Subject: Octocopter camera drone for forest survey

Hello,

We photograph forest stands for owners and insurers, and need an octocopter camera drone, 60 a year, for our own crews and partner firms. We want eight rotors so that one dead motor over the trees does not cost us the camera.

It carries our full-frame mirrorless camera with 35 mm lens: 0.72 kg, 127 mm wide, 96 mm high and 95 mm from lens to eyecup, with a 1/4-20 UNC socket in its base and a remote-release contact. The picture must stay level while the craft banks up to 20 degrees. The pilot must be able to aim from 15 degrees above the horizon to straight down. In level flight nothing of the landing gear may show in the picture, looking ahead or straight down.

Flights last 15 minutes. Crews fly on dry days and land on rough clearings, so allow for a 3 g landing and keep at least 60 mm between the ground and the camera wherever it points. Take-off mass must stay below 7 kg.

It travels assembled, propellers on. The van's side door is 1.10 m wide in the clear, and the shelf space above the load floor is 550 mm high. Telemetry is on 868 MHz and the pilot's handset on 2.4 GHz.

We aim at a factory cost of about 4,500 euros each, without camera and handset. We would rather have plain parts that can be reordered than the last gram saved.

We understand you run a general small-series shop with machining, sheet metal, welding, tube work, composite lay-up, printing and electronics assembly, and have outside suppliers for mouldings, castings, forgings, extrusions and finishing.

Regards,
Head of flight operations

---

**What the craft must lift and survive**

1. I plan on 5.8 kg, but a build in aluminium may reach an estimated 6.4 kg, so I check the loads at 6.4 kg, or 63 N. Eight rotors of 18 N give 144 N, 2.3 times that. If one motor stops and its opposite is throttled back for balance, two rotors are left that turn one way and four the other. With their torques balanced too, they still give 2 x 18 + 4 x 9 = 72 N. A 3 g landing puts 3 x 63 = 189 N into the legs.

**Eight propellers through a 1.10 m door**

2. Eight rotors in coaxial pairs on four arms would be compact, but the lower ones work in the upper ones' wash. Hover at 5.0 kg, with a reserve for wind, would take 670 W; at 6.4 kg it takes 670 x (6.4 / 5.0)^1.5 = 970 W, so 15 minutes use 243 Wh of the packs' 2 x 7 Ah x 22.2 V = 311 Wh. A 20% penalty would raise that to 291 Wh and leave only 6% to land on. The rotors therefore lie in one plane.

3. With 12 inch propellers and 32 mm between tips, an equal ring needs a 440 mm radius. At its narrowest it is 1,118 mm wide, too wide for the door. I alternate arms of 475 and 363 mm. Turned by 45 degrees, the craft is 2 x (363 + 152.5) = 1,031 mm wide. Across the long arms it measures 1,255 mm.

**Thin arms that must not be crushed**

4. Each arm is a 14 x 1 mm tube of 7075-T6. Full thrust acts 396 mm outside the outer clamp: 18 x 396 = 7,130 N mm on a section modulus of 124 mm³ gives 58 MPa, far below the yield strength of about 500 MPa. The tip rises about 6 mm.

5. Two M3 screws hold each motor from below. Pulled against the tube's lower wall, they would squeeze it. Their heads pass that wall and bear on an aluminium sleeve glued inside, and a milled saddle gives the motor a flat seat.

**A hub that closes on all arms at once**

6. Two 1.5 mm plates, 17 mm apart, hold the tubes between moulded clamp halves at radii of 40 and 75 mm. The outer clamp takes 18 x (475 - 40) / 35 = 224 N. A hub milled from solid would need eight accurate bores. Here 32 M3 screws do the clamping, and pegs in the root halves enter a cross hole in each tube to set its reach and twist.

**Where cost beats grams**

7. Carbon-fibre plates and tubes would be lighter. The 7 kg limit leaves room for aluminium, which is laser-cut or sawn without lay-up tools, so the cost aim decides for it. The same aim gives the gimbal standard servos instead of direct-drive motors with their own encoders and controller.

**Rotor power**

8. At full thrust the propeller needs 0.35 N m at 7,900 rpm, about 290 W, from a 350 W motor. Hover needs 0.35 x 7.9 / 18 = 0.15 N m, and the motor can give 0.2 continuously. At 400 rpm/V full thrust takes 0.35 x 400 / 9.55 = 15 A; each controller is limited to 15 A and its plug is rated at 30 A. Each propeller sits on a turned adapter bolted to the motor's bell. Motor and bearings are bought as one unit.

**Keeping the picture level**

9. The craft pans by yawing, so the gimbal has two axes. Roll turns on two flanged bearings at z = 260 mm, tilt on two more at z = 160 mm.

10. Roll: 1.16 kg (estimated) hanging at most 100 mm below the axis needs 1.16 x 9.81 x 0.1 x sin 25° = 0.48 N m. A servo in line with the axis would use only 50 of its 270 degrees, and move the picture in coarser steps. I put it in the front yoke plate, where a 28 mm horn and a 45 mm link push against an anchor 64 mm from the axis. That is about 2.3 to 1 and is rated at 1.4 N m.

11. Tilt: slotted cheeks let the crew balance the camera. With the centre of mass within 10 mm of the axis, 0.83 kg needs 0.08 N m; the drive is rated at 1 N m. A belt from 16 to 32 teeth turns 115 degrees of tilt into 230 degrees of servo travel, inside its 270. A hardened pin in a groove is the end stop.

12. The gimbal hangs on four silicone grommets. The washer under each is wider than the plate's hole, so a torn grommet cannot drop the camera.

**Packs, legs and leads**

13. Two packs of 152 x 48 x 65 mm stand side by side between floor and deck. Each slides in from its own side against a stop. Packs of 4.5 Ah would be 23 mm lower and bring the craft down to 5.6 kg. Hover would then take 670 x (5.6 / 5.0)^1.5 = 794 W, or 199 of their 200 Wh in 15 minutes, which leaves nothing to land on. I therefore use 7 Ah packs of 1.0 kg each.

    The packs work in parallel. If a full and an empty one were plugged in together, the current between them could start a fire, so two transistors beside each battery socket let current out of its pack but not in. The motors can't feed current back either, so the controllers let them coast as they slow.

14. Four lattice legs, 6 mm thick, carry skids 390 mm apart, outside the picture. Fixed legs fit under the shelf, so nothing needs to fold. If one leg takes all 189 N, its outer chord carries 189 x 92 / 25 = 700 N near the top, on 19 mm², about 37 MPa.

15. The motor wires run inside the arms, down through the hub's eye and out to plugs at the rim. The gimbal leads pass beside the roll axis, and the camera lead keeps a loop between the yoke plates. The flight electronics stand on four gel mounts under a clear dome.

**How the pieces are made**

- Arms, skids: sawn tube; arms drilled in a jig.
- Hub plates, shield, beams, floor, legs, gimbal plate, yoke plates, cheeks, tray, link, anchor: laser-cut 7075-T6, so they stay flat profiles. The deck is 6061-T6, soft enough to clinch standoffs into.
- Clamp halves: 32 a craft, 1,920 a year, which justifies moulds. PA6-GF30, with 1 degree of draft and all holes along the pull.
- Saddles, corner posts, roll lugs, tilt blocks, tray blocks: milled 6061-T6.
- Sleeves, adapters, tilt hub, pulley, roll shaft, bushes, skid caps: turned, the pulley's teeth and the cross holes following.
- Feet, leg shoes, pack stops, dome lugs: nylon powder printing, which needs no tool at 120 to 240 a year.
- Dome: polycarbonate sheet, vacuum-formed.
- Battery pad, camera pad: laser-cut rubber and cork.
- Boards: FR4, assembled in-house.
- Bought: motors, propellers, servos, belt, bearings, dampers, packs, radios, connectors, fasteners.

**Assembly and service**

1. Join floor, corner posts, pack stops, beams and deck; add legs, feet and skids.
2. Solder the controllers to the power board and screw it to the deck.
3. Fit out the arms. Build the hub upside down, so that its screws pilot the clamp halves and the pegs locate the arms.
4. Set the hub on its posts, push in the motor plugs and stack the boards.
5. Build the tray, the yoke round it, then hang the gimbal.
6. Fit the camera, balance it and tension the belt. Strap in the packs; fit dome and propellers.

In the field, the packs come out sideways after one strap and one plug each. The screws that hold the cheeks to the tilt axis have hexagon heads, which a thin spanner reaches while the camera is on.

**The brief, line by line**

- Door, 1.10 m: met, 1,031 mm when turned by 45 degrees.
- Shelf, 550 mm: met, 491 mm.
- Mass below 7 kg: not shown yet. The estimate, 5.8 to 6.4 kg, leaves 0.6 kg, under a tenth, so the parts' masses must be added up before release. Little of that may be used, as 7 kg, or 69 N, would leave just 3 N of the 72 N with one motor dead; to be weighed.
- Camera, 0.72 kg: met; its 127 mm fit between cheeks 172 mm apart, a 1/4-20 screw holds it, and a small board on the yoke closes its release contacts.
- 15 minutes: met by calculation, and still to be tested. At 6.4 kg hover takes 970 W x 0.25 h = 243 of the 311 Wh, or 78%, which leaves 22% to land on.
- One motor dead: to be tested. Thrust is enough to land, 72 N against 63 N, but that leaves only 9 N to spare, and two motors then run at 0.31 N m, above their continuous torque of 0.2. The maker must say how long they stand that; if it is too short for a landing, they must be larger.
- Bank of 20 degrees: met, 25 each way.
- Aim from 15 up to 90 down: met in hover, 20 up to 95 down. Each end leaves 5 degrees for the craft's own pitch, so fast forward flight cuts into the upward aim. If the buyer needs the full aim there too, the tilt range must grow.
- Clear picture: met; skids lie about 40 degrees or more off the lens axis, the picture's corner at 32.
- Ground clearance, 60 mm: met, about 75 mm at full roll with the lens up.
- 3 g landing: not fully shown. The legs' chords see only about 37 MPa, but their sideways buckling has still to be calculated; feet, cross beams, gimbal dampers and a sideways scrape are to be tested.
- Radio bands: met, with an 868 MHz telemetry radio and a 2.4 GHz control receiver.
- 4,500 euros: not costed; parts and hours must be priced before release. Aluminium, laser-cut plates and standard servos serve it.

Trade-offs and open points:

- The packs must be charged and flown as a pair. If their charges differ, the fuller one carries most of the load, and full throttle would overload its plug. This is open: each pack needs a current sensor that caps the throttle, which isn't in the model yet.
- At full throttle, 120 A loads both 60 A battery plugs to their rating, so it is for bursts only.
- Motors and gimbal are unsealed.
- Aimed more than about 8 degrees up, the picture takes in the front arm and its propeller. I must ask the buyer whether they may show; if not, arm or gimbal has to move.
- The gimbal axes have no brakes; without power only the servos' gear friction holds them.

design.py (build123d, millimetres) builds the pieces and their assembly, and ends with product, the parts list, where each made piece names the folder of its shop programs. Its other words: bodies: what moves as one, the first standing still; joins: how the copies of a body hold; joints: a tree, each at 0 in the pose drawn; loops: pins that close a linkage; couples: gears, screws, belts and cables; cables: drawn only; order: each copy with the way it comes from, and how far; show: about six seconds of the product at work; in_place: wound, tied or threaded where it sits; yearly: how many are made in a year; spec: the ratings, loads, sizes and flows of such a product; drives: what moves each axis; tools: tool points with their payload; balances: it walks, flies, swims or balances. Part 1 of 3:

FILE: design.py
"""Octocopter camera drone: eight rotors on long and short arms, lattice legs on skids, and a servo gimbal for roll and tilt."""
import math

from build123d import *

# ---------------------------------------------------------------- sizes
M2_5, M3, M4, M5 = 2.5, 3, 4, 5
M2_5_CLEAR, M3_CLEAR, M3_CLOSE, M4_CLEAR, WASHER_T = 2.9, 3.4, 3.2, 4.5, 0.5  # close holes only where they are drilled or bought
PITCH = {M2_5: 0.45, M3: 0.5, M4: 0.7, M5: 0.8}
CORNER = 2  # inside corners of the windows in plates
LEAD_IN = 0.3  # chamfer at the mouths of seats and the ends of shafts
COAX_GROMMET, SHIELD_GROMMET, GIMBAL_GROMMET = (5, 3, 1.5, 8, 1.5), (10, 7, 1, 14, 2), (16, 12, 2, 21, 2)  # hole, bore, panel, flange and its thickness

# Arms; arm 1 is the front one, and the numbers run anticlockwise
ARM_COUNT, ARM_STEP, FRONT = 8, 45, -90
ARM_Z, LONG_REACH, SHORT_REACH = 402, 475, 363
TUBE_D, TUBE_WALL = 14, 1
TUBE_BORE = TUBE_D - 2 * TUBE_WALL
ARM_ROOT, ARM_TIP = 36, 26  # the tube starts this far from the hub's centre, and ends this far past the motor
WIRE_HOLE_D, WIRE_HOLE_X = 7, -26
SLEEVE_D, SLEEVE_BORE, SLEEVE_L, SLEEVE_DEEP, SLEEVE_CHAMFER = 11.9, 6, 42, 38, 0.5  # keeps the motor screws from crushing the tube
SLEEVE_CAP_D, SLEEVE_CAP_T = 14.4, 2  # shuts the tube, and stops the sleeve with its holes under the motor
HEAD_HOLE, HEAD_SEAT = 6, 5  # the motor screws' heads pass the tube's wall and bear on flats this far under the axis
SADDLE_L, SADDLE_W, SADDLE_LOW, SADDLE_TOP = 28, 14, 4, 8.5
MARKER_FROM, MARKER_TO = 318, 421
LIGHT_ARM, LIGHT_FROM, LIGHT_COUNT, LIGHT_PITCH = 5, 112, 13, 16.7

# Motor, adapter and propeller
MOTOR_D, MOTOR_H, MOTOR_BASE_H, MOTOR_SHAFT = 35, 39.5, 6.5, 5
MOTOR_HOLES, MOTOR_CROSS = 19, 25  # the usual 19 x 25 cross of M3 holes
STATOR_D, STATOR_Z, STATOR_H, STATOR_TUBE = 28, 10.5, 20, 14
MOTOR_BEARING_D, MOTOR_BEARING_W, MOTOR_BEARING_Z = 11, 5, (5.5, 26)  # two 685ZZ
SHAFT_STUB, BELL_T, BELL_CIRCLE = 5.5, 5, 12  # the shaft above the bell centres the adapter; four M2.5 threads on that circle hold it
ADAPTER_D, ADAPTER_BOSS, ADAPTER_H, ADAPTER_BORE_DEEP = 19, 9.5, 26, 6.8
ADAPTER_THREAD_Z, ADAPTER_EDGE, ADAPTER_TIP = 13.5, 0.4, 0.6
ADAPTER_SINK_D, ADAPTER_SINK = 5, 3.5  # the screws' heads lie under the propeller's hub
PROP_R, PROP_PITCH, PROP_HUB_D, PROP_HUB_H = 152.5, 114, 16, 5  # 12 x 4.5 inch
PROP_ROWS = [(5, 11, 4, 0), (14, 13, 3.6, 12), (26, 20, 2.8, 22), (45, 28, 2.4, None), (70, 29, 2, None), (100, 24, 1.6, None), (130, 17, 1.2, None), (146, 11, 1, None), (PROP_R, 4, 0.8, None)]  # radius, chord, thickness, angle
PROP_CONE, PROP_PARK = 2, -30  # blades rise by this angle; where they stand

# Hub
HUB_T, HUB_GAP = 1.5, 17
HUB_LOW_Z, HUB_TOP_Z = ARM_Z - HUB_GAP / 2 - HUB_T, ARM_Z + HUB_GAP / 2
HUB_LOW_R, HUB_TOP_R = 96, 86  # to the octagons' corners
HUB_LOW_EYE, HUB_TOP_EYE = 62, 40
HUB_WINDOW_R, HUB_WINDOW = 59, (19, 18)
CLAMP_W, CLAMP_T, CLAMP_SCREWS, CLAMP_SPLIT, CLAMP_DRAFT = 27, 8, 20, 0.6, 1
CLAMP_AT = (ARM_ROOT + CLAMP_T / 2, 75)
PEG_D, PEG_H = 3.1, 0.9  # a peg in each root clamp half enters a cross hole of the tube, and sets the arm's reach and its motor upright
POST_X, POST_Y, HUB_POST_H = 68, 53, 18
AERIAL_AT, AERIAL_R, AERIAL_HOLE, COAX_R = -22.5, 93, 5.3, 82
DOME_ROWS = [(87.5, 0), (86.7, 15), (48.5, 79), (10, 97.5)]  # half the width across flats, height
DOME_WALL, DOME_EDGE, DOME_NOTCH = 1, 5, 16
DOME_Z = HUB_LOW_Z + HUB_T
DOME_DRAFT = math.degrees(math.atan2(DOME_ROWS[0][0] - DOME_ROWS[1][0], DOME_ROWS[1][1]))
DOME_SCREW_Z, DOME_SCREW_D, DOME_HOLE = 7, 2.2, 2.6
LUG_AT = [ARM_STEP / 2 + 90 * k for k in range(4)]
LUG_W, TENON_R, TENON = 8, 74.5, (3.6, 5)

# Boards and radios
BOARD_T, POWER_T, POWER_R, POWER_LIFT = 1.6, 2, 81, 3
POWER_HOLE_R, CLINCH_D = 74, 4.2  # the screws' heads pass between the motor controllers
POWER_HOLES = [(POWER_HOLE_R * math.cos(math.radians(a)), POWER_HOLE_R * math.sin(math.radians(a))) for a in (67.5, 157.5, 247.5, 337.5)]
INLET_X, INLET_Y, INLET_TAB = 90, -33, (32, 30)
XT60, XT60_PITCH, XT60_HOLE = (8.2, 15.6), 7.2, 4.5
TRANSISTOR, TRANSISTOR_XS, TRANSISTOR_Y = (5, 6, 1), (86.5, 93.5), 43.5  # two beside each battery socket's plus pole keep current from flowing into its pack
PORT_Y, PORT_XS, PORT_TAB = 83, (1, 13, 26, 38), (52, 28)  # light, shutter, roll servo, tilt servo
XH_PITCH, SL_PITCH = 2.5, 2.54  # JST XH for light and shutter, Molex SL for the servos' own plugs
ESC_FROM, ESC_TO, ESC_W, ESC_LIFT = 31, 80, 48, 2.5
PIN_D, PIN_HOLE = 2, 2.2
ESC_PINS = {"signal": (34.5, 0), "plus": (74.5, 19.3), "minus": (74.5, -19.3)}
PHASE_X, PHASE_PITCH, PHASE_HOLE = 68.5, 3.5, 1.9  # the legs of the motor's MR30 socket
MR30, MR30_MOUTH, MR30_PLUG, MR30_PEGS, MR30_PEG_HOLE = (9, 11.5, 5.2), 13.2, 8, (10, 6.5), 1  # mouth and pegs lie so far beyond the legs
STACK_W, STACK_HOLES, STACK_LIFT = 54, 45, 12  # the usual 45 mm square of M3 holes
GEL_D, GEL_FOOT, GEL_HEAD = 6, 2, 5  # the stack stands on four gel mounts, which let through a sixth of the rotors' shake in hover
STACK_PLUG = 23.5  # connectors' centres from the middle of a board
BAROMETER_AT = (13, -11)
SHIELD_D, SHIELD_T, SHIELD_HOLE = 104, 1, (0, 40)
RECEIVER_R, RECEIVER = 57, (24, 19, 7)
RADIO_X, RADIO, TIE_XS = 27, (58, 9, 25), (11, 33)
SHUTTER, SHUTTER_X, SHUTTER_Z, SHUTTER_PLUG, TAPE_T = (22, 28), -102, 200, (5.2, 10.5), 1

# Bay
BEAM_Y, BEAM_T, BEAM_LOW, BEAM_TOP = 65, 3, 306, 342
BEAM_KNEE, BEAM_END, BEAM_END_LOW, BEAM_END_TOP, BEAM_HEEL = 88, 142, 299, 316, 126
BEAM_RIM, BEAM_SILL = 3, 325  # the chords' width; the upper row's lower edge
BEAM_UPPER = [(1.5, 38.5), (41.5, 67)]
BEAM_LOWER = [(-11.5, 11.5), (14.5, 25.5), (28.5, 50.5), (53.5, 67)]
BEAM_OUTER = [(86, 96, 327), (99, 112, 313), (115, 126, 313)]  # from, to, sill
BEAM_BOLT_X, BEAM_BOLT_Z = 77, (315, 335)
BAY_L, DECK_T, DECK_W, DECK_Z, DECK_RIB = 168, 2, 142, 372, 8
FLOOR_T, FLOOR_TOP, FLOOR_W = 1.5, 304, 122
FLOOR_Z = FLOOR_TOP - FLOOR_T
CORNER_H, CORNER_BOSS, CORNER_W, CORNER_FLANGE, CORNER_BACK, CORNER_TAP = DECK_Z - FLOOR_TOP, 8, 18, 5, 3.5, 8
PACK, PACK_Y, PAD_T, PAD = (152, 48, 65), 24.1, 1, (140, 96)  # 2 mm stay free under the deck for the strap
STRAP_W, STRAP_T, STRAP_SLOT = 20, 0.8, (3, 22)  # one strap goes round the length of each pack, through two slots of the floor
PACK_STOP, PACK_STOP_TENONS = (5, 42), 34  # stands between floor and deck at each pack's far end

# Legs and skids
SKID_X, SKID_Z, SKID_L = 195, 9.5, 404
CAP_D, CAP_H, CAP_NOSE, CAP_PLUG_D, CAP_PLUG_L, CAP_CHAMFER = 17, 10, 7, 12.1, 10, 0.8
LEG_T, LEG_CHORD, LEG_WEB = 6, 3.2, 3
LEG_OUTER, LEG_INNER = ((127, 300), (197.5, 18.5)), ((96, 306), (189, 18.5))
LEG_WEBS = [(290, 272), (252, 259), (238, 227), (205, 211), (188, 178), (160, 161), (140, 133), (112, 113), (90, 86), (64, 64)]  # heights at the outer and inner chord
LEG_BOLTS, LEG_BOSS = [(91, 312), (134, 306)], 5.5
LEG_BACKS = (-BEAM_Y + LEG_T, BEAM_Y + BEAM_T + LEG_T)  # each leg lies on the back of its beam
FOOT_T, FOOT_IN, FOOT_OUT, FOOT_H, FOOT_SLIT_X, FOOT_SLIT = 13, -11, 9, 18.5, 4.4, 1.5
FOOT_BOLT, PINCH_Z = (-3.3, 14.5), 9.8
SHOE_WALL, SHOE_OUTLINE = 3.5, [(128, 322), (146, 317), (146, 303), (141, 293), (130, 293)]
SHOE_SINK_D, SHOE_SINK = 7.6, 1  # seats for the washers; the bolt then ends clear of the packs' way

# Gimbal
FLOOR_POST_H = 12  # four hexagon posts screw the floor to the corner posts, and the gimbal hangs under them
DAMPER_D, DAMPER_NECK, DAMPER_UP, DAMPER_DOWN = 10, 7.5, 5, 6  # a silicone grommet; the gimbal's weight presses its lower flange
DAMPER_SLEEVE, DAMPER_FLANGE, CATCH_D, CATCH_T = 4.5, 1, 9, 0.8  # the washer under it is wider than the plate's hole
GIMBAL_T, GIMBAL_BAR, GIMBAL_SPINE, GIMBAL_BOSS = 2, 14, 48, 16
GIMBAL_Z = FLOOR_Z - FLOOR_POST_H - DAMPER_FLANGE - DAMPER_UP - GIMBAL_T
GIMBAL_Y, ROLL_Z, TILT_Z = -5, 260, 160
ROLL_RANGE, TILT_UP, TILT_DOWN, TILT_POSE = 25, 20, 95, 24
BEARING_BORE, BEARING_D, BEARING_W, BEARING_FLANGE_D, BEARING_FLANGE = 5, 13, 4, 15, 1  # F695ZZ
SEAT_D, JOURNAL_D = BEARING_D - 0.01, BEARING_BORE - 0.01  # N7, a light press; g6, clamped endways
YOKE_T, YOKE_GAP, YOKE_HALF, YOKE_BAND, YOKE_R, YOKE_TOP, YOKE_LOW = 2, 30, 112, 16, 45, 267, 137
YOKE_FRONT, YOKE_REAR = GIMBAL_Y - YOKE_GAP / 2, GIMBAL_Y + YOKE_GAP / 2  # the plates' inner faces
YOKE_LEG = YOKE_HALF - YOKE_BAND / 2
SPACER_D, STOP_SPACER_X, ROLL_OVER = 6, 17, 1  # the inner spacers meet the lugs so far beyond the range
YOKE_SPACERS = [(s * x, z) for s in (-1, 1) for x, z in ((STOP_SPACER_X, ROLL_Z), (60, ROLL_Z), (99, 241))]
LEAD_D, LEAD_INSET, LEAD_TIE_X, LEAD_TIE_AT = 2.6, 2.5, 45, 160  # the leads are tied to the rear plate: at that x, and at that angle of the left corner
CAMERA_LOOP = (-88, -2, 252)  # top of the camera lead's loop between the yoke's plates: its slack for tilting and balancing
LUG_T, LUG_R, LUG_TOP_W, LUG_SCREWS, LUG_TAP, SHIM_T = 6, 9.5, 40, 26, 7, 1
LUG_H = GIMBAL_Z - ROLL_Z
LUG_Y = YOKE_GAP / 2 - SHIM_T - BEARING_FLANGE  # the lugs' outer faces, from the middle of the yoke
SHAFT_TAP = 7.5
SERVO_L, SERVO_W, SERVO_AX, SERVO_UP, SERVO_DOWN = 40.4, 20, 10.1, 10, 26.7  # standard servo case
SERVO_EARS, SERVO_EAR_T, SERVO_HOLE_GRID, SERVO_BOSS = 54.5, 2.5, (49.5, 10), 1.6
SPLINE_D, SPLINE_TEETH, SPLINE_L, SPLINE_TOP, SPLINE_TAP = 5.9, 25, 3.4, 15.4, 4.8
SERVO_MID = SERVO_AX - SERVO_L / 2
SERVO_HOLES = [(SERVO_MID + s * SERVO_HOLE_GRID[0] / 2, t * SERVO_HOLE_GRID[1] / 2) for s in (-1, 1) for t in (-1, 1)]
HORN_X, HORN_Z, HORN_R, HORN_T, HORN_WEB = -39, 245, 28, 3, 2
HORN_Y = YOKE_FRONT - YOKE_T - SPLINE_TOP - HORN_WEB  # its front face
ANCHOR_X, ANCHOR_T, ANCHOR_W, ANCHOR_END, ANCHOR_TAP = -58, 6, 12, 4, 5
ANCHOR_KNEE, ANCHOR_SCREWS = -28, (-49, -34)  # the anchor's bar runs on to the front lug's screws
ANCHOR_Z = GIMBAL_Z + GIMBAL_T + ANCHOR_T / 2
LINK_L, LINK_T, LINK_W, LINK_EYE, LINK_BORE = 45, 3, 4, 8.5, 5  # at the roll stops, horn and link stay 7 mm or more from their dead centres
LINK_SPAN = math.hypot(ANCHOR_X - HORN_X, ANCHOR_Z - HORN_Z)
HORN_DROOP = math.degrees(math.atan2(ANCHOR_Z - HORN_Z, ANCHOR_X - HORN_X) + math.acos((HORN_R ** 2 + LINK_SPAN ** 2 - LINK_L ** 2) / (2 * HORN_R * LINK_SPAN))) - 180
BUSH_D, BUSH_L, BUSH_FLANGE_D, BUSH_FLANGE = 4.95, 3.3, 7.5, 0.8
BLOCK_T, BLOCK_HALF, BLOCK_SCREWS, BLOCK_TAP, DRIVE_BLOCK_TOP = 8, 19, 29, 7.5, 76
BLOCK_X = YOKE_LEG - BLOCK_T / 2  # its inner face
SERVO_WINDOW = (42.4, 21.5)  # lets the servo slide to tension the belt
STOP_R, STOP_PIN_D, STOP_PIN_L, STOP_GROOVE_W, STOP_DEEP, STOP_GAP, STOP_OVER = 10.5, 4, 12, 4.8, 2, 0.4, 2
STOP_HOLE = STOP_PIN_D - 0.02  # a press fit
BELT_PITCH, BELT_W, BELT_TEETH, PINION_TEETH, PULLEY_TEETH = 3, 6, 62, 16, 32  # HTD 186-3M
BELT_LAND, BELT_BACK, GROOVE_D, GROOVE_DEEP = 0.38, 0.8, 2.2, 1.2
BELT_SPAN = BELT_PITCH * (BELT_TEETH - (PINION_TEETH + PULLEY_TEETH) / 2) / 4
BELT_CENTRES = BELT_SPAN + math.sqrt(BELT_SPAN ** 2 - (BELT_PITCH * (PULLEY_TEETH - PINION_TEETH) / math.pi) ** 2 / 8)
BELT_TOOTH = [(0.45, 1.1), (0.82, 0.62), (0.95, 0)]  # half a tooth: along the belt, depth
PULLEY_D = PULLEY_TEETH * BELT_PITCH / math.pi - 2 * BELT_LAND
TILT_HUB_D, TILT_HUB_T, TILT_BOSS_D, JOURNAL_L, JOURNAL_TAP = 30, 7, 7.5, 3.9, 7
CHEEK_X, CHEEK_T, CHEEK_W, CHEEK_LEAN, CHEEK_TOP = 86, 2, 24, 27, 18
TILT_SHOULDER = BLOCK_X - BEARING_FLANGE - CHEEK_X - CHEEK_T
CHEEK_SCREWS = [(-6, -6), (6, -6), (0, 6)]  # along the cheek, across it
CHEEK_SLOTS = [(-11, 34, -6), (-6, 24, 6)]  # from, to, across: they let the camera be balanced
TICK_FROM, TICK_PITCH, TICK_COUNT, TICK_DEEP = 3, 3, 8, 0.6  # notches in the cheeks' edges are read at the hubs' rims, to set both sides alike
GROOVE_PHASE = (CHEEK_LEAN + TILT_POSE) % (360 / PULLEY_TEETH)
TRAY_T, TRAY_DROP, TRAY_END_Y, TRAY_FRONT, TRAY_WAIST = 3, 42, 24, -9, 55
TRAY_BLOCK, TRAY_SIDE_SCREWS, TRAY_UP_SCREWS = (8, 24, 7), 17, 6.5
CAMERA_X, CAMERA_Y, CAMERA_SLOT, TRIPOD_D = -3, 8, (16, 6.6), 6.35  # 1/4-20 UNC tripod screw
CAMERA_PAD, CAMERA_NECK, CLIP_D, CLIP_T = (60, 32), 5, 11, 0.7  # a DIN 6799 clip on the screw's neck keeps it in the tray
LENS_Z, LENS_D, MOUNT_Y, MOUNT_T, MOUNT_THROAT = 35, 61.5, -18, 4, 46

STANDING = (Align.CENTER, Align.CENTER, Align.MIN)
HANGING = (Align.CENTER, Align.CENTER, Align.MAX)
UP, DOWN, LEFT, RIGHT, FORE, AFT = (0, 0, 1), (0, 0, -1), (-1, 0, 0), (1, 0, 0), (0, -1, 0), (0, 1, 0)
SIDES = (-1, 1)


# ---------------------------------------------------------------- helpers
def polar(r, angle):
    return r * math.cos(math.radians(angle)), r * math.sin(math.radians(angle))


def at(point, way=UP, across=None):
    """The place whose z points along way."""
    return Location(Plane(point, x_dir=across or (RIGHT if abs(way[0]) < 0.9 else AFT), z_dir=way))


def x_on(line, z):
    (x0, z0), (x1, z1) = line
    return x0 + (x1 - x0) * (z - z0) / (z1 - z0)


def outline(points, radius=0):
    """A flat face through the points, with rounded corners."""
    if sum(a[0] * b[1] - a[1] * b[0] for a, b in zip(points, points[1:] + points[:1])) < 0:
        points = points[::-1]
    with BuildSketch(mode=Mode.PRIVATE) as shape:
        Polygon(*points, align=None)
        if radius:
            fillet(shape.vertices(), radius)
    return shape.sketch


def turned(profile):
    """The half section of a round piece, from (radius, height) points."""
    return Plane.XZ * outline(profile)


def holes(points, d):
    """Round holes in the sketch that is being drawn."""
    return [Pos(*p) * Face(Wire.make_circle(d / 2)) for p in points]


def drilled(d, depth):
    """The room that a drill leaves below z = 0, with its point."""
    with BuildPart(mode=Mode.PRIVATE) as hole:
        revolve(turned([(0, 0), (d / 2, 0), (d / 2, -depth), (0, -depth - 0.3 * d)]), Axis.Z)
    return hole.part


def tapped(d, depth):
    """A blind thread below z = 0, with the core hole that runs three pitches deeper."""
    core, deep = d - PITCH[d], depth + 3 * PITCH[d]
    with BuildPart(mode=Mode.PRIVATE) as hole:
        revolve(turned([(0, 0), (d / 2, 0), (d / 2, -depth), (core / 2, -depth), (core / 2, -deep), (0, -deep - 0.3 * core)]), Axis.Z)
    return hole.part


CORNERS = [(s * POST_X, t * POST_Y) for s in SIDES for t in SIDES]
STACK_CORNERS = [(s * STACK_HOLES / 2, t * STACK_HOLES / 2) for s in SIDES for t in SIDES]
ARM_ANGLES = [FRONT + ARM_STEP * k for k in range(ARM_COUNT)]
REACHES = [SHORT_REACH if k % 2 else LONG_REACH for k in range(ARM_COUNT)]
BELL_HOLES = [polar(BELL_CIRCLE / 2, 45 + 90 * k) for k in range(4)]
CLAMP_HOLES = [tuple(Vector(r, s * CLAMP_SCREWS / 2).rotate(Axis.Z, a))[:2] for a in ARM_ANGLES for r in CLAMP_AT for s in SIDES]


# ---------------------------------------------------------------- arms
def arm_tube(reach):
    """Its origin lies under the motor."""
    with BuildPart() as tube:
        with BuildSketch(Plane.YZ.offset(ARM_TIP)):
            Circle(TUBE_D / 2)
            Circle(TUBE_BORE / 2, mode=Mode.SUBTRACT)
        extrude(amount=ARM_ROOT - reach - ARM_TIP)
        with GridLocations(MOTOR_HOLES, 0, 2, 1):
            Hole(M3_CLOSE / 2)
            Cylinder(HEAD_HOLE / 2, TUBE_D, align=HANGING, mode=Mode.SUBTRACT)
        with Locations((CLAMP_AT[0] - reach, 0, 0)):
            Hole(M3_CLOSE / 2)
        with Locations((WIRE_HOLE_X, 0, 0)):
            Cylinder(WIRE_HOLE_D / 2, TUBE_D, align=HANGING, mode=Mode.SUBTRACT)
    return tube.part


def make_long_arm():
    return arm_tube(LONG_REACH)


def make_short_arm():
    return arm_tube(SHORT_REACH)


def make_arm_sleeve():
    """The tube's axis is z, and the motor stands on +x; its origin lies under the motor."""
    with BuildPart() as sleeve:
        with Locations((0, 0, ARM_TIP)):
            Cylinder(SLEEVE_D / 2, SLEEVE_L, align=HANGING)
            Cylinder(SLEEVE_CAP_D / 2, SLEEVE_CAP_T, align=STANDING)
        rims = sleeve.edges().filter_by(GeomType.CIRCLE).sort_by(Axis.Z)
        chamfer([rims[0], rims[-1]], SLEEVE_CHAMFER)
        with Locations(at((0, 0, ARM_TIP - SLEEVE_L), DOWN)):
            add(drilled(SLEEVE_BORE, SLEEVE_DEEP), mode=Mode.SUBTRACT)
        with Locations(*[at((-HEAD_SEAT, 0, s * MOTOR_HOLES / 2), LEFT) for s in SIDES]):
            Cylinder(HEAD_HOLE / 2, SLEEVE_D, align=STANDING, mode=Mode.SUBTRACT)
            Hole(M3_CLOSE / 2)
    return sleeve.part


def make_motor_saddle():
    with BuildPart() as saddle:
        with BuildSketch(Plane.XY.offset(SADDLE_LOW)):
            RectangleRounded(SADDLE_L, SADDLE_W, 1)
        extrude(amount=SADDLE_TOP - SADDLE_LOW)
        Cylinder(TUBE_D / 2, SADDLE_L, rotation=(0, 90, 0), mode=Mode.SUBTRACT)
        with GridLocations(MOTOR_HOLES, 0, 2, 1):
            Hole(M3_CLEAR / 2)
    return saddle.part


def make_prop_adapter():
    core = MOTOR_SHAFT - 0.2
    with BuildPart() as adapter:
        Cylinder(ADAPTER_D / 2, ADAPTER_BOSS, align=STANDING)
        chamfer(adapter.edges().filter_by(GeomType.CIRCLE), ADAPTER_EDGE)
        Cylinder(M5 / 2, ADAPTER_H, align=STANDING)
        chamfer(adapter.edges().sort_by(Axis.Z)[-1], ADAPTER_TIP)
        with Locations(at((0, 0, 0), DOWN)):
            add(drilled(core, ADAPTER_BORE_DEEP), mode=Mode.SUBTRACT)
            CounterSinkHole(MOTOR_SHAFT / 2, MOTOR_SHAFT / 2 + LEAD_IN, SHAFT_STUB + 0.5, counter_sink_angle=90)
        with Locations(*[(x, y, ADAPTER_BOSS) for x, y in BELL_HOLES]):
            CounterBoreHole(M2_5_CLEAR / 2, ADAPTER_SINK_D / 2, ADAPTER_SINK)
    return adapter.part


# ---------------------------------------------------------------- hub
def hub_plate(radius, eye, windows):
    """What both plates share: the octagon, its eye, the clamp holes, the lugs' slots and windows between the arms."""
    with BuildSketch(mode=Mode.PRIVATE) as plate:
        RegularPolygon(radius, ARM_COUNT)
        fillet(plate.vertices(), 10)
        Circle(eye / 2, mode=Mode.SUBTRACT)
        add(holes(CLAMP_HOLES, M3_CLEAR), mode=Mode.SUBTRACT)
        with Locations(*[Location(polar(TENON_R, a), a) for a in LUG_AT]):
            Rectangle(TENON[0] + 0.4, TENON[1] + 0.4, mode=Mode.SUBTRACT)
        with Locations(*[Location(polar(HUB_WINDOW_R, a), a) for a in windows]):
            RectangleRounded(*HUB_WINDOW, 2 * CORNER, mode=Mode.SUBTRACT)
    return plate.sketch


BETWEEN_ARMS = [AERIAL_AT + ARM_STEP * k for k in range(ARM_COUNT)]


def make_lower_hub_plate():
    with BuildPart() as plate:
        with BuildSketch():
            add(hub_plate(HUB_LOW_R, HUB_LOW_EYE, BETWEEN_ARMS))
            with Locations(polar(AERIAL_R, AERIAL_AT)):
                Circle(6)
                Circle(AERIAL_HOLE / 2, mode=Mode.SUBTRACT)
            add(holes(CORNERS, M3_CLEAR) + holes([polar(COAX_R, AERIAL_AT)], COAX_GROMMET[0]), mode=Mode.SUBTRACT)
        extrude(amount=HUB_T)
    return plate.part


def make_upper_hub_plate():
    with BuildPart() as plate:
        with BuildSketch():
            add(hub_plate(HUB_TOP_R, HUB_TOP_EYE, BETWEEN_ARMS[1:]))  # the receiver lies where the first window would be
            add(holes(STACK_CORNERS, M3_CLEAR), mode=Mode.SUBTRACT)
        extrude(amount=HUB_T)
    return plate.part


def make_clamp_half():
    """It stands on its plate at z = 0, and the tube runs along x."""
    high = (HUB_GAP - CLAMP_SPLIT) / 2
    with BuildPart() as clamp:
        with BuildSketch():
            RectangleRounded(CLAMP_T, CLAMP_W, 3)
        extrude(amount=high, taper=CLAMP_DRAFT)
        with Locations((0, 0, HUB_GAP / 2)):
            Cylinder(TUBE_D / 2, CLAMP_T, rotation=(0, 90, 0), mode=Mode.SUBTRACT)
        with GridLocations(0, CLAMP_SCREWS, 1, 2):
            Hole(M3_CLEAR / 2)
    return clamp.part


def make_root_clamp_half():
    tip = (HUB_GAP - TUBE_D) / 2 + PEG_H
    with BuildPart() as clamp:
        add(make_clamp_half())
        revolve(turned([(0, 0), (PEG_D / 2, 0), (PEG_D / 2, tip - LEAD_IN), (PEG_D / 2 - LEAD_IN, tip), (0, tip)]), Axis.Z)
    return clamp.part


def dome_body(inset):
    """The faceted shape, set in from the dome's outside; it runs on below the rim."""
    (a0, z0), (a1, z1) = DOME_ROWS[:2]
    rows = [(a0 + (a0 - a1), z0 - (z1 - z0)), *DOME_ROWS[1:]]
    with BuildSketch(Plane.XZ, mode=Mode.PRIVATE) as profile:
        add(outline(rows + [(-x, z) for x, z in rows[::-1]]))
        offset(amount=-DOME_EDGE, kind=Kind.INTERSECTION)
    with BuildPart(mode=Mode.PRIVATE) as body:
        for k, angle in enumerate(BETWEEN_ARMS[:4]):
            extrude(profile.sketch.rotate(Axis.Z, angle), amount=2 * HUB_LOW_R, both=True, mode=Mode.INTERSECT if k else Mode.ADD)
        offset(amount=DOME_EDGE - inset, kind=Kind.ARC)
    return body.part


DOME_SEATS = [Rot(0, 0, a) * Pos(DOME_ROWS[0][0], 0, 0) * Rot(0, -DOME_DRAFT, 0) * at((0, 0, DOME_SCREW_Z), RIGHT) for a in LUG_AT]


def make_dome():
    with BuildPart() as dome:
        add(dome_body(0))
        add(dome_body(DOME_WALL), mode=Mode.SUBTRACT)
        split(bisect_by=Plane.XY)
        for angle in ARM_ANGLES[:4]:  # a notch for each arm
            with BuildSketch(Plane.YZ.rotated((0, 0, angle))):
                SlotCenterToCenter(2 * (ARM_Z - DOME_Z), DOME_NOTCH, rotation=90)
            extrude(amount=HUB_LOW_R, both=True, mode=Mode.SUBTRACT)
        with Locations(*DOME_SEATS):
            Cylinder(DOME_HOLE / 2, 4 * DOME_WALL, mode=Mode.SUBTRACT)
    return dome.part


def make_dome_lug():
    """Its tenons are shut in by the two hub plates."""
    face, high = DOME_ROWS[0][0] - DOME_WALL - TENON_R, HUB_GAP - 0.4
    back, knee = -TENON[0] / 2 - 1, 13
    with BuildPart() as lug:
        extrude(Plane.XZ * outline([(back, 0), (face, 0), (face - knee * math.tan(math.radians(DOME_DRAFT)), knee), (face - 4, high), (back, high)]), amount=LUG_W / 2, both=True)
        with Locations((0, 0, high / 2)):
            Box(*TENON, high + 2 * HUB_T)
        chamfer(lug.edges().group_by(Axis.Z)[0] + lug.edges().group_by(Axis.Z)[-1], LEAD_IN)
        with Locations(Pos(-TENON_R, 0, 0) * Rot(0, 0, -LUG_AT[0]) * DOME_SEATS[0]):
            Cylinder(0.4 * DOME_SCREW_D, 9, align=HANGING, mode=Mode.SUBTRACT)
    return lug.part


def make_shield():  # the satellite receiver's ground plane
    with BuildPart() as shield:
        with BuildSketch():
            Circle(SHIELD_D / 2)
            add(holes(STACK_CORNERS, M3_CLEAR) + holes([SHIELD_HOLE], SHIELD_GROMMET[0]), mode=Mode.SUBTRACT)
        extrude(amount=SHIELD_T)
    return shield.part


# ---------------------------------------------------------------- circuit boards
PIN_PLACES = {name: [tuple(Vector(*p).rotate(Axis.Z, a))[:2] for a in ARM_ANGLES] for name, p in ESC_PINS.items()}
INLETS = [(s * INLET_X, s * INLET_Y) for s in (1, -1)]
PLUS_POLES, MINUS_POLES = [[(x, y + t * math.copysign(XT60_PITCH / 2, y)) for x, y in INLETS] for t in (1, -1)]  # an XT60's square end is plus


def make_power_board():
    with BuildPart() as board:
        with BuildSketch() as shape:
            Circle(POWER_R)
            with Locations(*[(x - math.copysign(INLET_TAB[0] / 2 - 7, x), y) for x, y in INLETS]):
                Rectangle(*INLET_TAB)
            with Locations((sum(PORT_XS) / len(PORT_XS), PORT_Y + 7 - PORT_TAB[1] / 2)):
                Rectangle(*PORT_TAB)
            fillet(shape.vertices().filter_by(lambda v: abs(v.Y) > 1), 1)
            add(holes(POWER_HOLES, M3_CLOSE) + holes(sum(PIN_PLACES.values(), []), PIN_HOLE), mode=Mode.SUBTRACT)
            add(holes(PLUS_POLES + MINUS_POLES, XT60_HOLE), mode=Mode.SUBTRACT)
        extrude(amount=POWER_T)
    return board.part


def make_motor_controller():
    """A sector of the ring; its origin is the hub's centre."""
    flank = math.tan(math.radians(ARM_STEP / 2))
    half = [(ESC_FROM, ESC_FROM * flank - 1), ((ESC_W / 2 + 1) / flank, ESC_W / 2), (ESC_TO, ESC_W / 2)]
    with BuildPart() as board:
        with BuildSketch():
            add(outline(half + [(x, -y) for x, y in half[::-1]], CORNER))
            add(holes(ESC_PINS.values(), PIN_HOLE) + holes([(PHASE_X, i * PHASE_PITCH) for i in (-1, 0, 1)], PHASE_HOLE), mode=Mode.SUBTRACT)
            add(holes([(PHASE_X + MR30_PEGS[0], s * MR30_PEGS[1]) for s in SIDES], MR30_PEG_HOLE), mode=Mode.SUBTRACT)
        extrude(amount=BOARD_T)
    return board.part


def stack_board():
    with BuildPart() as board:
        with BuildSketch():
            RectangleRounded(STACK_W, STACK_W, 4)
            add(holes(STACK_CORNERS, M3_CLOSE), mode=Mode.SUBTRACT)
        extrude(amount=BOARD_T)
    return board.part


def make_flight_controller():
    return stack_board()


def make_navigation_board():
    return stack_board()


def make_shutter_board():
    with BuildPart() as board:
        with BuildSketch():
            RectangleRounded(*SHUTTER, CORNER)
        extrude(amount=BOARD_T)
    return board.part


# ---------------------------------------------------------------- bay
def make_cross_beam():
    slope = ((BEAM_KNEE, BEAM_TOP), (BEAM_END, BEAM_END_TOP))
    under = lambda x: min(BEAM_TOP, x_on([p[::-1] for p in slope], x) - 0.3) - BEAM_RIM
    half = [*slope, (BEAM_END, BEAM_END_LOW), (BEAM_HEEL + 3, BEAM_END_LOW), (BEAM_HEEL - 3, BEAM_LOW)]
    windows = [[(a, BEAM_SILL), (b, BEAM_SILL), (b, BEAM_TOP - BEAM_RIM), (a, BEAM_TOP - BEAM_RIM)] for a, b in BEAM_UPPER]
    windows += [[(a, BEAM_LOW + BEAM_RIM), (b, BEAM_LOW + BEAM_RIM), (b, BEAM_SILL - BEAM_RIM), (a, BEAM_SILL - BEAM_RIM)] for a, b in BEAM_LOWER]
    windows += [[(a, z), (b, z), (b, under(b)), (a, under(a))] for a, b, z in BEAM_OUTER]
    with BuildPart() as beam:
        with BuildSketch():
            add(outline(half + [(-x, z) for x, z in half[::-1]], 3))
            for s in SIDES:
                add([outline([(s * x, z) for x, z in w], 1.5) for w in windows], mode=Mode.SUBTRACT)
                add(holes([(s * BEAM_BOLT_X, z) for z in BEAM_BOLT_Z], M4_CLEAR) + holes([(s * x, z) for x, z in LEG_BOLTS], M3_CLEAR), mode=Mode.SUBTRACT)
        extrude(amount=BEAM_T)
    return beam.part


def corner_post(hand):
    """The hub post's axis is z, and the face for the beam looks toward +y."""
    face, x0 = BEAM_Y - POST_Y, -CORNER_BOSS / 2
    section = [(x0, -CORNER_BACK), (-x0, -CORNER_BACK), (-x0, face - CORNER_FLANGE), (x0 + CORNER_W, face - CORNER_FLANGE), (x0 + CORNER_W, face), (x0, face)]
    with BuildPart() as post:
        extrude(outline(section), amount=CORNER_H)
        with Locations(at((0, 0, CORNER_H)), at((0, 0, 0), DOWN)):
            add(tapped(M3, CORNER_TAP), mode=Mode.SUBTRACT)
        with Locations(*[at((BEAM_BOLT_X - POST_X, face, z - FLOOR_TOP), AFT) for z in BEAM_BOLT_Z]):
            Hole(M4 / 2)
        if hand < 0:
            mirror(about=Plane.YZ, mode=Mode.REPLACE)
    return post.part


def make_corner_post_right():
    return corner_post(1)


def make_corner_post_left():
    return corner_post(-1)


PACK_STOPS = [Rot(0, 0, a) * Pos((PACK[0] + PACK_STOP[0]) / 2, -PACK_Y, FLOOR_TOP) for a in (0, 180)]


def stop_slots():
    """The mortises for the pack stops' tenons."""
    return [Pos(*tuple((stop * Pos(0, s * PACK_STOP_TENONS / 2)).position)[:2]) * Face(Wire.make_rect(TENON[0] + 0.4, TENON[1] + 0.4)) for stop in PACK_STOPS for s in SIDES]


def make_deck():
    """The straps pass over its middle rib, which holds them up while a pack slides in."""
    window = (54, 50)
    with BuildPart() as deck:
        with BuildSketch():
            RectangleRounded(BAY_L, DECK_W, 8)
            add(holes(POWER_HOLES, 3 * CLINCH_D))
            with GridLocations(window[0] + DECK_RIB, window[1] + DECK_RIB, 2, 2):
                RectangleRounded(*window, 3 * CORNER, mode=Mode.SUBTRACT)
            add(holes(CORNERS, M3_CLEAR) + holes(POWER_HOLES, CLINCH_D) + stop_slots(), mode=Mode.SUBTRACT)
        extrude(amount=DECK_T)
    return deck.part


def floor_windows():
    with BuildSketch(mode=Mode.PRIVATE) as windows:
        with GridLocations(40, 50, 2, 2):
            RectangleRounded(32, 36, 2 * CORNER)
    return windows.sketch


def make_bay_floor():
    """It is shut at both ends, where it guards the packs from the rising yoke."""
    with BuildPart() as floor:
        with BuildSketch():
            RectangleRounded(BAY_L, FLOOR_W, 3)
            with GridLocations(PACK[0] + STRAP_SLOT[0], 2 * PACK_Y, 2, 2):
                RectangleRounded(*STRAP_SLOT, 0.9, mode=Mode.SUBTRACT)
            add([floor_windows(), *holes(CORNERS, M3_CLEAR), *stop_slots()], mode=Mode.SUBTRACT)
        extrude(amount=FLOOR_T)
    return floor.part


def make_pack_stop():
    """The pack meets its -x face, and the strap runs in the groove there. Floor and deck shut its tenons in."""
    thick, wide = PACK_STOP
    high = CORNER_H - 0.4
    with BuildPart() as stop:
        with BuildSketch():
            RectangleRounded(thick, wide, 0.5)
            with Locations((-thick / 2, 0)):
                Rectangle(4 * STRAP_T, STRAP_SLOT[1], mode=Mode.SUBTRACT)
        extrude(amount=high)
        with BuildSketch(Plane.YZ):
            with Locations((0, high / 2)):
                RectangleRounded(STRAP_W - 2, high - 14, 2 * CORNER)
        extrude(amount=thick, both=True, mode=Mode.SUBTRACT)
        with Locations(*[(0, s * PACK_STOP_TENONS / 2, -FLOOR_T) for s in SIDES]):
            Box(*TENON, FLOOR_T + high + DECK_T, align=STANDING)
        chamfer(stop.edges().group_by(Axis.Z)[0] + stop.edges().group_by(Axis.Z)[-1], LEAD_IN)
    return stop.part


def make_battery_pad():
    with BuildPart() as pad:
        with BuildSketch():
            RectangleRounded(*PAD, 2 * CORNER)
            add(floor_windows(), mode=Mode.SUBTRACT)
        extrude(amount=PAD_T)
    return pad.part


# ---------------------------------------------------------------- legs and skids
def make_leg():
    (xi, zi), (xo, zo) = LEG_BOLTS
    head = [(xi - LEG_BOSS, LEG_INNER[0][1]), (xi - LEG_BOSS, zi + LEG_BOSS), (xi + LEG_BOSS, zi + LEG_BOSS), (xi + LEG_BOSS + 3, zo + LEG_BOSS), (xo + LEG_BOSS, zo + LEG_BOSS), (xo + LEG_BOSS, LEG_OUTER[0][1])]
    outer, inner = lambda z: (x_on(LEG_OUTER, z) - LEG_CHORD, z), lambda z: (x_on(LEG_INNER, z) + LEG_CHORD, z)
    top = LEG_INNER[0][1] + LEG_WEB / 2
    webs = [(top, top), *LEG_WEBS]
    half = lambda web: LEG_WEB / 2 * math.dist(outer(web[0]), inner(web[1])) / abs(outer(web[0])[0] - x_on(LEG_INNER, web[0]) - LEG_CHORD)
    with BuildPart() as leg:
        with BuildSketch():
            add(outline([*head, *LEG_OUTER, *LEG_INNER[::-1]], 1.5))
            for a, b in zip(webs, webs[1:]):
                add(outline([outer(a[0] - half(a)), outer(b[0] + half(b)), inner(b[1] + half(b)), inner(a[1] - half(a))], 1), mode=Mode.SUBTRACT)
            add(holes(LEG_BOLTS, M3_CLEAR) + holes([(SKID_X + FOOT_BOLT[0], SKID_Z + FOOT_BOLT[1])], M3), mode=Mode.SUBTRACT)
        extrude(amount=LEG_T)
    return leg.part


def make_leg_shoe():
    """A fork over the beam's end and the leg's head; its origin is their bolt."""
    x0, z0 = LEG_BOLTS[1]
    inside = BEAM_T + LEG_T + 0.1
    with BuildPart() as shoe:
        extrude(outline([(x - x0, z - z0) for x, z in SHOE_OUTLINE], 2), amount=inside / 2 + SHOE_WALL, both=True)
        with Locations((BEAM_END + 0.2 - x0, 0, 0)):
            Box(40, 60, inside, align=(Align.MAX, Align.CENTER, Align.CENTER), mode=Mode.SUBTRACT)
        chamfer(shoe.edges().filter_by(lambda e: abs(abs(e.center().Z) - inside / 2) < 0.01 and e.length > 20).sort_by(Axis.X)[:2], 2 * LEAD_IN)
        with Locations(*[at((0, 0, s * (inside / 2 + SHOE_WALL)), (0, 0, s)) for s in SIDES]):
            CounterBoreHole(M3_CLEAR / 2, SHOE_SINK_D / 2, SHOE_SINK)
    return shoe.part


def foot(hand):
    """A slit ring round the skid, which runs along z; the leg's tip lies in the recess at z = 0."""
    tip = LEG_OUTER[1][1] - 0.2
    recess = [(x_on(line, z) + s * 0.2 - SKID_X, z - SKID_Z) for line, s, heights in ((LEG_OUTER, 1, (tip, tip + 15)), (LEG_INNER, -1, (tip + 15, tip))) for z in heights]
    with BuildPart() as part:
        with BuildSketch():
            Circle(SKID_Z)
            add(outline([(-6, 0), (FOOT_OUT, 0), (FOOT_OUT, FOOT_H - 4), (FOOT_OUT - 4, FOOT_H), (FOOT_IN, FOOT_H), (FOOT_IN, 5)], 1.5))
            Circle(TUBE_D / 2, mode=Mode.SUBTRACT)
            with Locations((FOOT_SLIT_X, FOOT_H / 2 + 1)):
                Rectangle(FOOT_SLIT, FOOT_H, mode=Mode.SUBTRACT)
            add(holes([FOOT_BOLT], M3_CLEAR), mode=Mode.SUBTRACT)
        extrude(amount=FOOT_T)
        with Locations((0, 0, FOOT_T)):
            CounterSinkHole(TUBE_D / 2, TUBE_D / 2 + 2 * LEAD_IN, counter_sink_angle=90)
        extrude(outline(recess), amount=LEG_T, mode=Mode.SUBTRACT)
        with Locations(at((0, PINCH_Z, (FOOT_T + LEG_T) / 2), RIGHT)):
            Hole(M3_CLEAR / 2)
        if hand < 0:
            mirror(about=Plane.YZ, mode=Mode.REPLACE)
    return part.part


def make_foot_right():
    return foot(1)


def make_foot_left():
    return foot(-1)


def make_skid():
    with BuildPart() as skid:
        Cylinder(TUBE_D / 2, SKID_L)
        Hole(TUBE_BORE / 2)
    return skid.part


def make_skid_cap():
    """Its plug is knurled."""
    with BuildPart() as cap:
        Cylinder(CAP_D / 2, CAP_H, align=STANDING)
        fillet(cap.edges().sort_by(Axis.Z)[-1], CAP_NOSE)
        Cylinder(CAP_PLUG_D / 2, CAP_PLUG_L, align=HANGING)
        chamfer(cap.edges().sort_by(Axis.Z)[0], CAP_CHAMFER)
    return cap.part


# ---------------------------------------------------------------- gimbal
LUG_HOLES = [(s * LUG_SCREWS / 2, GIMBAL_Y + t * (LUG_Y - LUG_T / 2)) for t in SIDES for s in SIDES]  # the front lug's come first
ANCHOR_Y = HORN_Y - BUSH_L  # the face that the link's bush bears on
ANCHOR_HOLES = [(x, ANCHOR_Y - ANCHOR_W / 2 - 1) for x in ANCHOR_SCREWS]
LEAD_HOLE, SPINE_HOLE = (0, 30), (0, -38)  # the gimbal's leads pass the first


def make_gimbal_plate():
    with BuildPart() as plate:
        with BuildSketch() as shape:
            Rectangle(GIMBAL_SPINE, 2 * POST_Y)
            with GridLocations(0, 2 * POST_Y - 2, 1, 2):
                Rectangle(2 * POST_X + GIMBAL_BOSS / 2, GIMBAL_BAR)
            fillet(shape.vertices(), 5)
            add(holes(CORNERS, GIMBAL_BOSS))
            add(holes(CORNERS, DAMPER_NECK) + holes(LUG_HOLES + ANCHOR_HOLES, M3_CLEAR), mode=Mode.SUBTRACT)
            add(holes([LEAD_HOLE, SPINE_HOLE], GIMBAL_GROMMET[0]), mode=Mode.SUBTRACT)
        extrude(amount=GIMBAL_T)
    return plate.part


def make_roll_lug():
    """The roll axis is z, and y points up. The shoulders are the stops for the two inner yoke spacers."""
    shoulder = polar(STOP_SPACER_X, ROLL_RANGE + ROLL_OVER)[1] + SPACER_D / 2
    half = [(LUG_R, 0), (LUG_R, shoulder), (LUG_TOP_W / 2, shoulder), (LUG_TOP_W / 2, LUG_H)]
    with BuildPart() as lug:
        with BuildSketch() as shape:
            add(outline(half + [(-x, y) for x, y in half[::-1]]))
            Circle(LUG_R)
            fillet(shape.vertices().filter_by(lambda v: 1 < v.Y < LUG_H - 1), 3.5)
        extrude(amount=LUG_T)
        with Locations((0, 0, LUG_T)):
            CounterSinkHole(SEAT_D / 2, SEAT_D / 2 + LEAD_IN, counter_sink_angle=90)
        with Locations(*[at((s * LUG_SCREWS / 2, LUG_H, LUG_T / 2), AFT) for s in SIDES]):
            add(tapped(M3, LUG_TAP), mode=Mode.SUBTRACT)
    return lug.part


def make_roll_shaft():
    with BuildPart() as shaft:
        Cylinder(JOURNAL_D / 2, YOKE_GAP)
        chamfer(shaft.edges().filter_by(GeomType.CIRCLE), LEAD_IN)
        with Locations(at((0, 0, YOKE_GAP / 2)), at((0, 0, -YOKE_GAP / 2), DOWN)):
            add(tapped(M3, SHAFT_TAP), mode=Mode.SUBTRACT)
    return shaft.part


def make_link_anchor():
    """A cranked bar from the link's pin to the front roll lug, so that the servo's push goes round in stiff metal."""
    (lug_x, lug_y), end, half = LUG_HOLES[1], ANCHOR_X - ANCHOR_END, ANCHOR_W / 2
    fore = ANCHOR_Y - ANCHOR_W
    shape = [(end, ANCHOR_Y), (end, ANCHOR_Y - half), (end + half, fore), (ANCHOR_KNEE + half, fore), (half - lug_x, lug_y - half), (lug_x + half, lug_y - half), (lug_x + half, lug_y + half), (-lug_x - half, lug_y + half), (ANCHOR_KNEE - half / 2, ANCHOR_Y)]
    with BuildPart() as anchor:
        with BuildSketch():
            add(outline(shape, 1))
            add(holes(ANCHOR_HOLES, M3) + holes(LUG_HOLES[:2], M3_CLEAR), mode=Mode.SUBTRACT)
        extrude(amount=ANCHOR_T)
        with Locations(at((ANCHOR_X, ANCHOR_Y, ANCHOR_T / 2), AFT)):
            add(tapped(M3, ANCHOR_TAP), mode=Mode.SUBTRACT)
    return anchor.part


def make_roll_link():
    with BuildPart() as link:
        with BuildSketch() as shape:
            with Locations((LINK_L / 2, 0)):
                Rectangle(LINK_L, LINK_W)
            with Locations((0, 0), (LINK_L, 0)):
                Circle(LINK_EYE / 2)
            fillet(shape.vertices().filter_by(lambda v: abs(v.Y) > 1), 3)
        extrude(amount=LINK_T)
        with Locations((0, 0, LINK_T), at((LINK_L, 0, 0), DOWN)):  # each bush goes in from its own side
            CounterSinkHole(LINK_BORE / 2, LINK_BORE / 2 + LEAD_IN, counter_sink_angle=90)
    return link.part


def make_link_bush():
    with BuildPart() as bush:
        Cylinder(BUSH_D / 2, BUSH_L, align=STANDING)
        chamfer(bush.edges().sort_by(Axis.Z)[0], LEAD_IN)
        with Locations((0, 0, BUSH_L)):
            Cylinder(BUSH_FLANGE_D / 2, BUSH_FLANGE, align=STANDING)
        Hole(M3_CLOSE / 2)
    return bush.part


YOKE_HOLES = [(0, ROLL_Z), *YOKE_SPACERS, *[(s * YOKE_LEG, TILT_Z + t * BLOCK_SCREWS / 2) for s in SIDES for t in SIDES]]


def yoke_arch():
    with BuildSketch(mode=Mode.PRIVATE) as arch:
        for inset, mode in ((0, Mode.ADD), (YOKE_BAND, Mode.SUBTRACT)):
            with Locations((0, YOKE_TOP - inset)):
                RectangleRounded(2 * (YOKE_HALF - inset), 2 * YOKE_TOP, YOKE_R - inset, align=(Align.CENTER, Align.MAX), mode=mode)
        split(bisect_by=Plane.XZ.offset(-YOKE_LOW), keep=Keep.BOTTOM)
        fillet(arch.vertices().group_by(Axis.Y)[0], CORNER)
    return arch.sketch

def make_front_yoke_plate():
    with BuildPart() as plate:
        with BuildSketch():
            add(yoke_arch())
            with Locations((HORN_X + SERVO_MID, HORN_Z)):  # a frame for the roll servo
                RectangleRounded(SERVO_EARS + 3, SERVO_W + 6, CORNER)
                RectangleRounded(SERVO_L + 0.5, SERVO_W + 0.5, 0.8, mode=Mode.SUBTRACT)
            add(holes(YOKE_HOLES + [(HORN_X + x, HORN_Z + z) for x, z in SERVO_HOLES], M3_CLEAR), mode=Mode.SUBTRACT)
        extrude(amount=YOKE_T)
    return plate.part


def make_rear_yoke_plate():
    with BuildPart() as plate:
        with BuildSketch():
            add(yoke_arch())
            add(holes(YOKE_HOLES, M3_CLEAR), mode=Mode.SUBTRACT)
        extrude(amount=YOKE_T)
    return plate.part


def tilt_block(top):
    """The tilt axis is z, y points up, and the bearing's flange lies on the top face."""
    with BuildPart(mode=Mode.PRIVATE) as block:
        with Locations((0, -BLOCK_HALF, 0)):
            Box(YOKE_GAP, BLOCK_HALF + top, BLOCK_T, align=(Align.CENTER, Align.MIN, Align.MAX))
        CounterSinkHole(SEAT_D / 2, SEAT_D / 2 + LEAD_IN, counter_sink_angle=90)
        with Locations(*[at((s * YOKE_GAP / 2, t * BLOCK_SCREWS / 2, -BLOCK_T / 2), (s, 0, 0)) for s in SIDES for t in SIDES]):
            add(tapped(M3, BLOCK_TAP), mode=Mode.SUBTRACT)
    return block.part


STOP_SLACK = math.degrees((STOP_GROOVE_W - STOP_PIN_D) / 2 / STOP_R)
STOP_ARC = (CHEEK_LEAN - TILT_UP - STOP_OVER + STOP_SLACK - 90, CHEEK_LEAN + TILT_DOWN + STOP_OVER - STOP_SLACK - 90)


def make_bearing_block():
    with BuildPart() as block:
        add(tilt_block(BLOCK_HALF))
        with BuildSketch():  # the groove's ends are the tilt stops
            SlotArc(Edge.make_circle(STOP_R, start_angle=STOP_ARC[0], end_angle=STOP_ARC[1]), STOP_GROOVE_W)
        extrude(amount=-STOP_DEEP, mode=Mode.SUBTRACT)
    return block.part


def make_drive_block():
    with BuildPart() as block:
        add(tilt_block(DRIVE_BLOCK_TOP))
        with BuildSketch():
            with Locations((0, BELT_CENTRES + SERVO_MID)):
                RectangleRounded(*SERVO_WINDOW[::-1], CORNER)
            add(holes([(x, BELT_CENTRES + y) for y, x in SERVO_HOLES], M3), mode=Mode.ADD)
        extrude(amount=-BLOCK_T, mode=Mode.SUBTRACT)
    return block.part


def tilt_journal(d):
    """A disc that a cheek is screwed to, with the journal for its bearing; x runs along the cheek."""
    top = TILT_SHOULDER + JOURNAL_L
    with BuildPart(mode=Mode.PRIVATE) as hub:
        Cylinder(d / 2, TILT_HUB_T, align=STANDING)
        Cylinder(TILT_BOSS_D / 2, TILT_SHOULDER, align=STANDING)
        Cylinder(JOURNAL_D / 2, top, align=STANDING)
        chamfer(hub.edges().sort_by(Axis.Z)[-1], LEAD_IN)
        with Locations((0, 0, top)):
            add(tapped(M3, JOURNAL_TAP), mode=Mode.SUBTRACT)
    return hub.part


HUB_HOLES = [(u, -v) for u, v in CHEEK_SCREWS]
GROOVES = [polar(PULLEY_D / 2 - GROOVE_DEEP + GROOVE_D / 2, 360 * k / PULLEY_TEETH - GROOVE_PHASE) for k in range(PULLEY_TEETH)]


def make_tilt_hub():
    with BuildPart() as hub:
        add(tilt_journal(TILT_HUB_D))
        with Locations(*HUB_HOLES):
            Hole(M3 / 2)
        with Locations((STOP_R, 0)):
            Hole(STOP_HOLE / 2)
    return hub.part


def make_tilt_pulley():
    with BuildPart() as pulley:
        add(tilt_journal(PULLEY_D))
        with Locations(*CHEEK_SCREWS):
            Hole(M3 / 2)
        with Locations(*GROOVES):
            Hole(GROOVE_D / 2)
    return pulley.part


TRAY_SIDE_Z = -TRAY_DROP - TRAY_T - TRAY_BLOCK[2] / 2


def make_cheek():
    """The tilt axis is z; x points aft and y up when the camera is level."""
    along = lambda u, v: tuple(Vector(u, v).rotate(Axis.Z, CHEEK_LEAN - 90))[:2]
    low, aft = TRAY_SIDE_Z - TRAY_BLOCK[2] / 2, TRAY_END_Y + TRAY_BLOCK[1] / 2
    fore_edge, aft_edge = [(along(0, s * CHEEK_W / 2), along(1, s * CHEEK_W / 2)) for s in SIDES]
    shape = [along(-CHEEK_TOP, CHEEK_W / 2), along(-CHEEK_TOP, -CHEEK_W / 2), (x_on(fore_edge, low), low), (aft, low), (aft, x_on([p[::-1] for p in aft_edge], aft))]
    with BuildPart() as cheek:
        with BuildSketch() as sketch:
            add(outline(shape))
            fillet(sketch.vertices().sort_by(Axis.Y)[-2:], 8)
            fillet(sketch.vertices().sort_by(Axis.Y)[:3], 1.5)
            for start, end, across in CHEEK_SLOTS:
                with Locations(along((start + end) / 2, across)):
                    SlotCenterToCenter(end - start, M3_CLEAR, rotation=CHEEK_LEAN - 90, mode=Mode.SUBTRACT)
            add(holes([(TRAY_END_Y + s * TRAY_SIDE_SCREWS / 2, TRAY_SIDE_Z) for s in SIDES], M3_CLEAR), mode=Mode.SUBTRACT)
            with Locations(*[along(TICK_FROM + k * TICK_PITCH, CHEEK_W / 2) for k in range(TICK_COUNT)]):
                RegularPolygon(TICK_DEEP, 4, rotation=CHEEK_LEAN, mode=Mode.SUBTRACT)
        extrude(amount=CHEEK_T)
    return cheek.part


TRAY_HOLES = [(s * (CHEEK_X - TRAY_BLOCK[0] / 2), TRAY_END_Y + t * TRAY_UP_SCREWS / 2) for s in SIDES for t in SIDES]


def make_tray():
    fore, aft = TRAY_END_Y - TRAY_BLOCK[1] / 2, TRAY_END_Y + TRAY_BLOCK[1] / 2
    half = [(TRAY_WAIST, TRAY_FRONT), (CHEEK_X - 0.1, fore), (CHEEK_X - 0.1, aft)]
    with BuildPart() as tray:
        with BuildSketch():
            add(outline(half + [(-x, y) for x, y in half[::-1]], CORNER))
            with Locations((CAMERA_X, CAMERA_Y)):
                SlotOverall(*CAMERA_SLOT, rotation=90, mode=Mode.SUBTRACT)
            with Locations(*[(s * 48, 15) for s in SIDES]):
                RectangleRounded(26, 22, 2 * CORNER, mode=Mode.SUBTRACT)
            add(holes(TRAY_HOLES, M3), mode=Mode.SUBTRACT)
        extrude(amount=TRAY_T)
    return tray.part


def make_tray_block():
    with BuildPart() as block:
        Box(*TRAY_BLOCK)
        with GridLocations(0, TRAY_UP_SCREWS, 1, 2):
            Hole(M3_CLEAR / 2)
        with Locations(*[at((0, s * TRAY_SIDE_SCREWS / 2, 0), RIGHT) for s in SIDES]):
            Hole(M3 / 2)
    return block.part


def make_camera_pad():
    with BuildPart() as pad:
        with BuildSketch():
            RectangleRounded(*CAMERA_PAD, CORNER)
            SlotCenterToCenter(CAMERA_SLOT[0] - CAMERA_SLOT[1], CLIP_D + 1, rotation=90, mode=Mode.SUBTRACT)
        extrude(amount=PAD_T)
    return pad.part


# ---------------------------------------------------------------- bought: motor and propeller
def make_motor_base():
    top = MOTOR_BEARING_Z[1] + MOTOR_BEARING_W
    seat = MOTOR_BEARING_D / 2
    with BuildPart() as base:
        revolve(turned([(seat, 0), (15, 0), (MOTOR_D / 2 - 0.5, 3), (MOTOR_D / 2 - 0.5, MOTOR_BASE_H), (STATOR_TUBE / 2, MOTOR_BASE_H), (STATOR_TUBE / 2, top), (seat, top),
                        (seat, MOTOR_BEARING_Z[1]), (seat - 1, MOTOR_BEARING_Z[1]), (seat - 1, STATOR_Z), (seat, STATOR_Z)]), Axis.Z)
        with PolarLocations(15, 4, 45):  # air windows; the leads leave through one
            Box(12, 11, 4.8, align=STANDING, mode=Mode.SUBTRACT)
            with Locations((-3, 0)):
                Hole(2.8)
        with Locations(*[(s * MOTOR_HOLES / 2, 0) for s in SIDES], *[(0, s * MOTOR_CROSS / 2) for s in SIDES]):
            Hole(M3 / 2)
    return base.part


def make_motor_stator():
    with BuildPart() as stator:
        with BuildSketch(Plane.XY.offset(STATOR_Z)):
            Circle(STATOR_D / 2)
            Circle(STATOR_TUBE / 2, mode=Mode.SUBTRACT)
            with PolarLocations(STATOR_D / 2, 12, 15):
                Rectangle(10, 1.2, mode=Mode.SUBTRACT)
        extrude(amount=STATOR_H)
        with BuildSketch(Plane.XY.offset(STATOR_Z - 2.5)):  # twelve coils
            with PolarLocations(11, 12):
                Rectangle(3.6, 3.4)
        extrude(amount=STATOR_H + 5)
    return stator.part


def make_motor_bell():
    r, shaft, low = MOTOR_D / 2, MOTOR_SHAFT / 2 - 0.01, MOTOR_BASE_H + 0.5
    top, seam, hub = MOTOR_H + SHAFT_STUB, STATOR_Z + STATOR_H, MOTOR_BEARING_Z[1] + MOTOR_BEARING_W + 0.05
    with BuildPart() as bell:
        revolve(turned([(0, 1), (shaft, 1), (shaft, hub), (3.4, hub), (4.5, hub + 2), (4.5, MOTOR_H - BELL_T), (8.5, MOTOR_H - BELL_T), (11, 36), (r - 1.2, 33.5), (r - 1.2, low), (r, low), (r, seam - 0.3), (r - 0.3, seam), (r, seam + 0.3),
                        (r, 35.5), (11, MOTOR_H), (shaft, MOTOR_H), (shaft, top), (0, top)]), Axis.Z)
        with Locations((0, 0, MOTOR_H)):
            with PolarLocations(13.2, 6):
                Hole(2.2, 8)
            with Locations(*BELL_HOLES):
                Hole(M2_5 / 2, BELL_T)
    return bell.part


def make_motor_magnets():
    with BuildPart() as magnets:
        with BuildSketch(Plane.XY.offset(STATOR_Z)):
            Circle(MOTOR_D / 2 - 1.2)
            Circle(STATOR_D / 2 + 0.3, mode=Mode.SUBTRACT)
            with PolarLocations(STATOR_D / 2, 14):
                Rectangle(3.8, 1.2, mode=Mode.SUBTRACT)
        extrude(amount=STATOR_H)
    return magnets.part


def ring(outside, bore, high):
    with BuildPart() as part:
        Cylinder(outside / 2, high, align=STANDING)
        Hole(bore / 2)
    return part.part
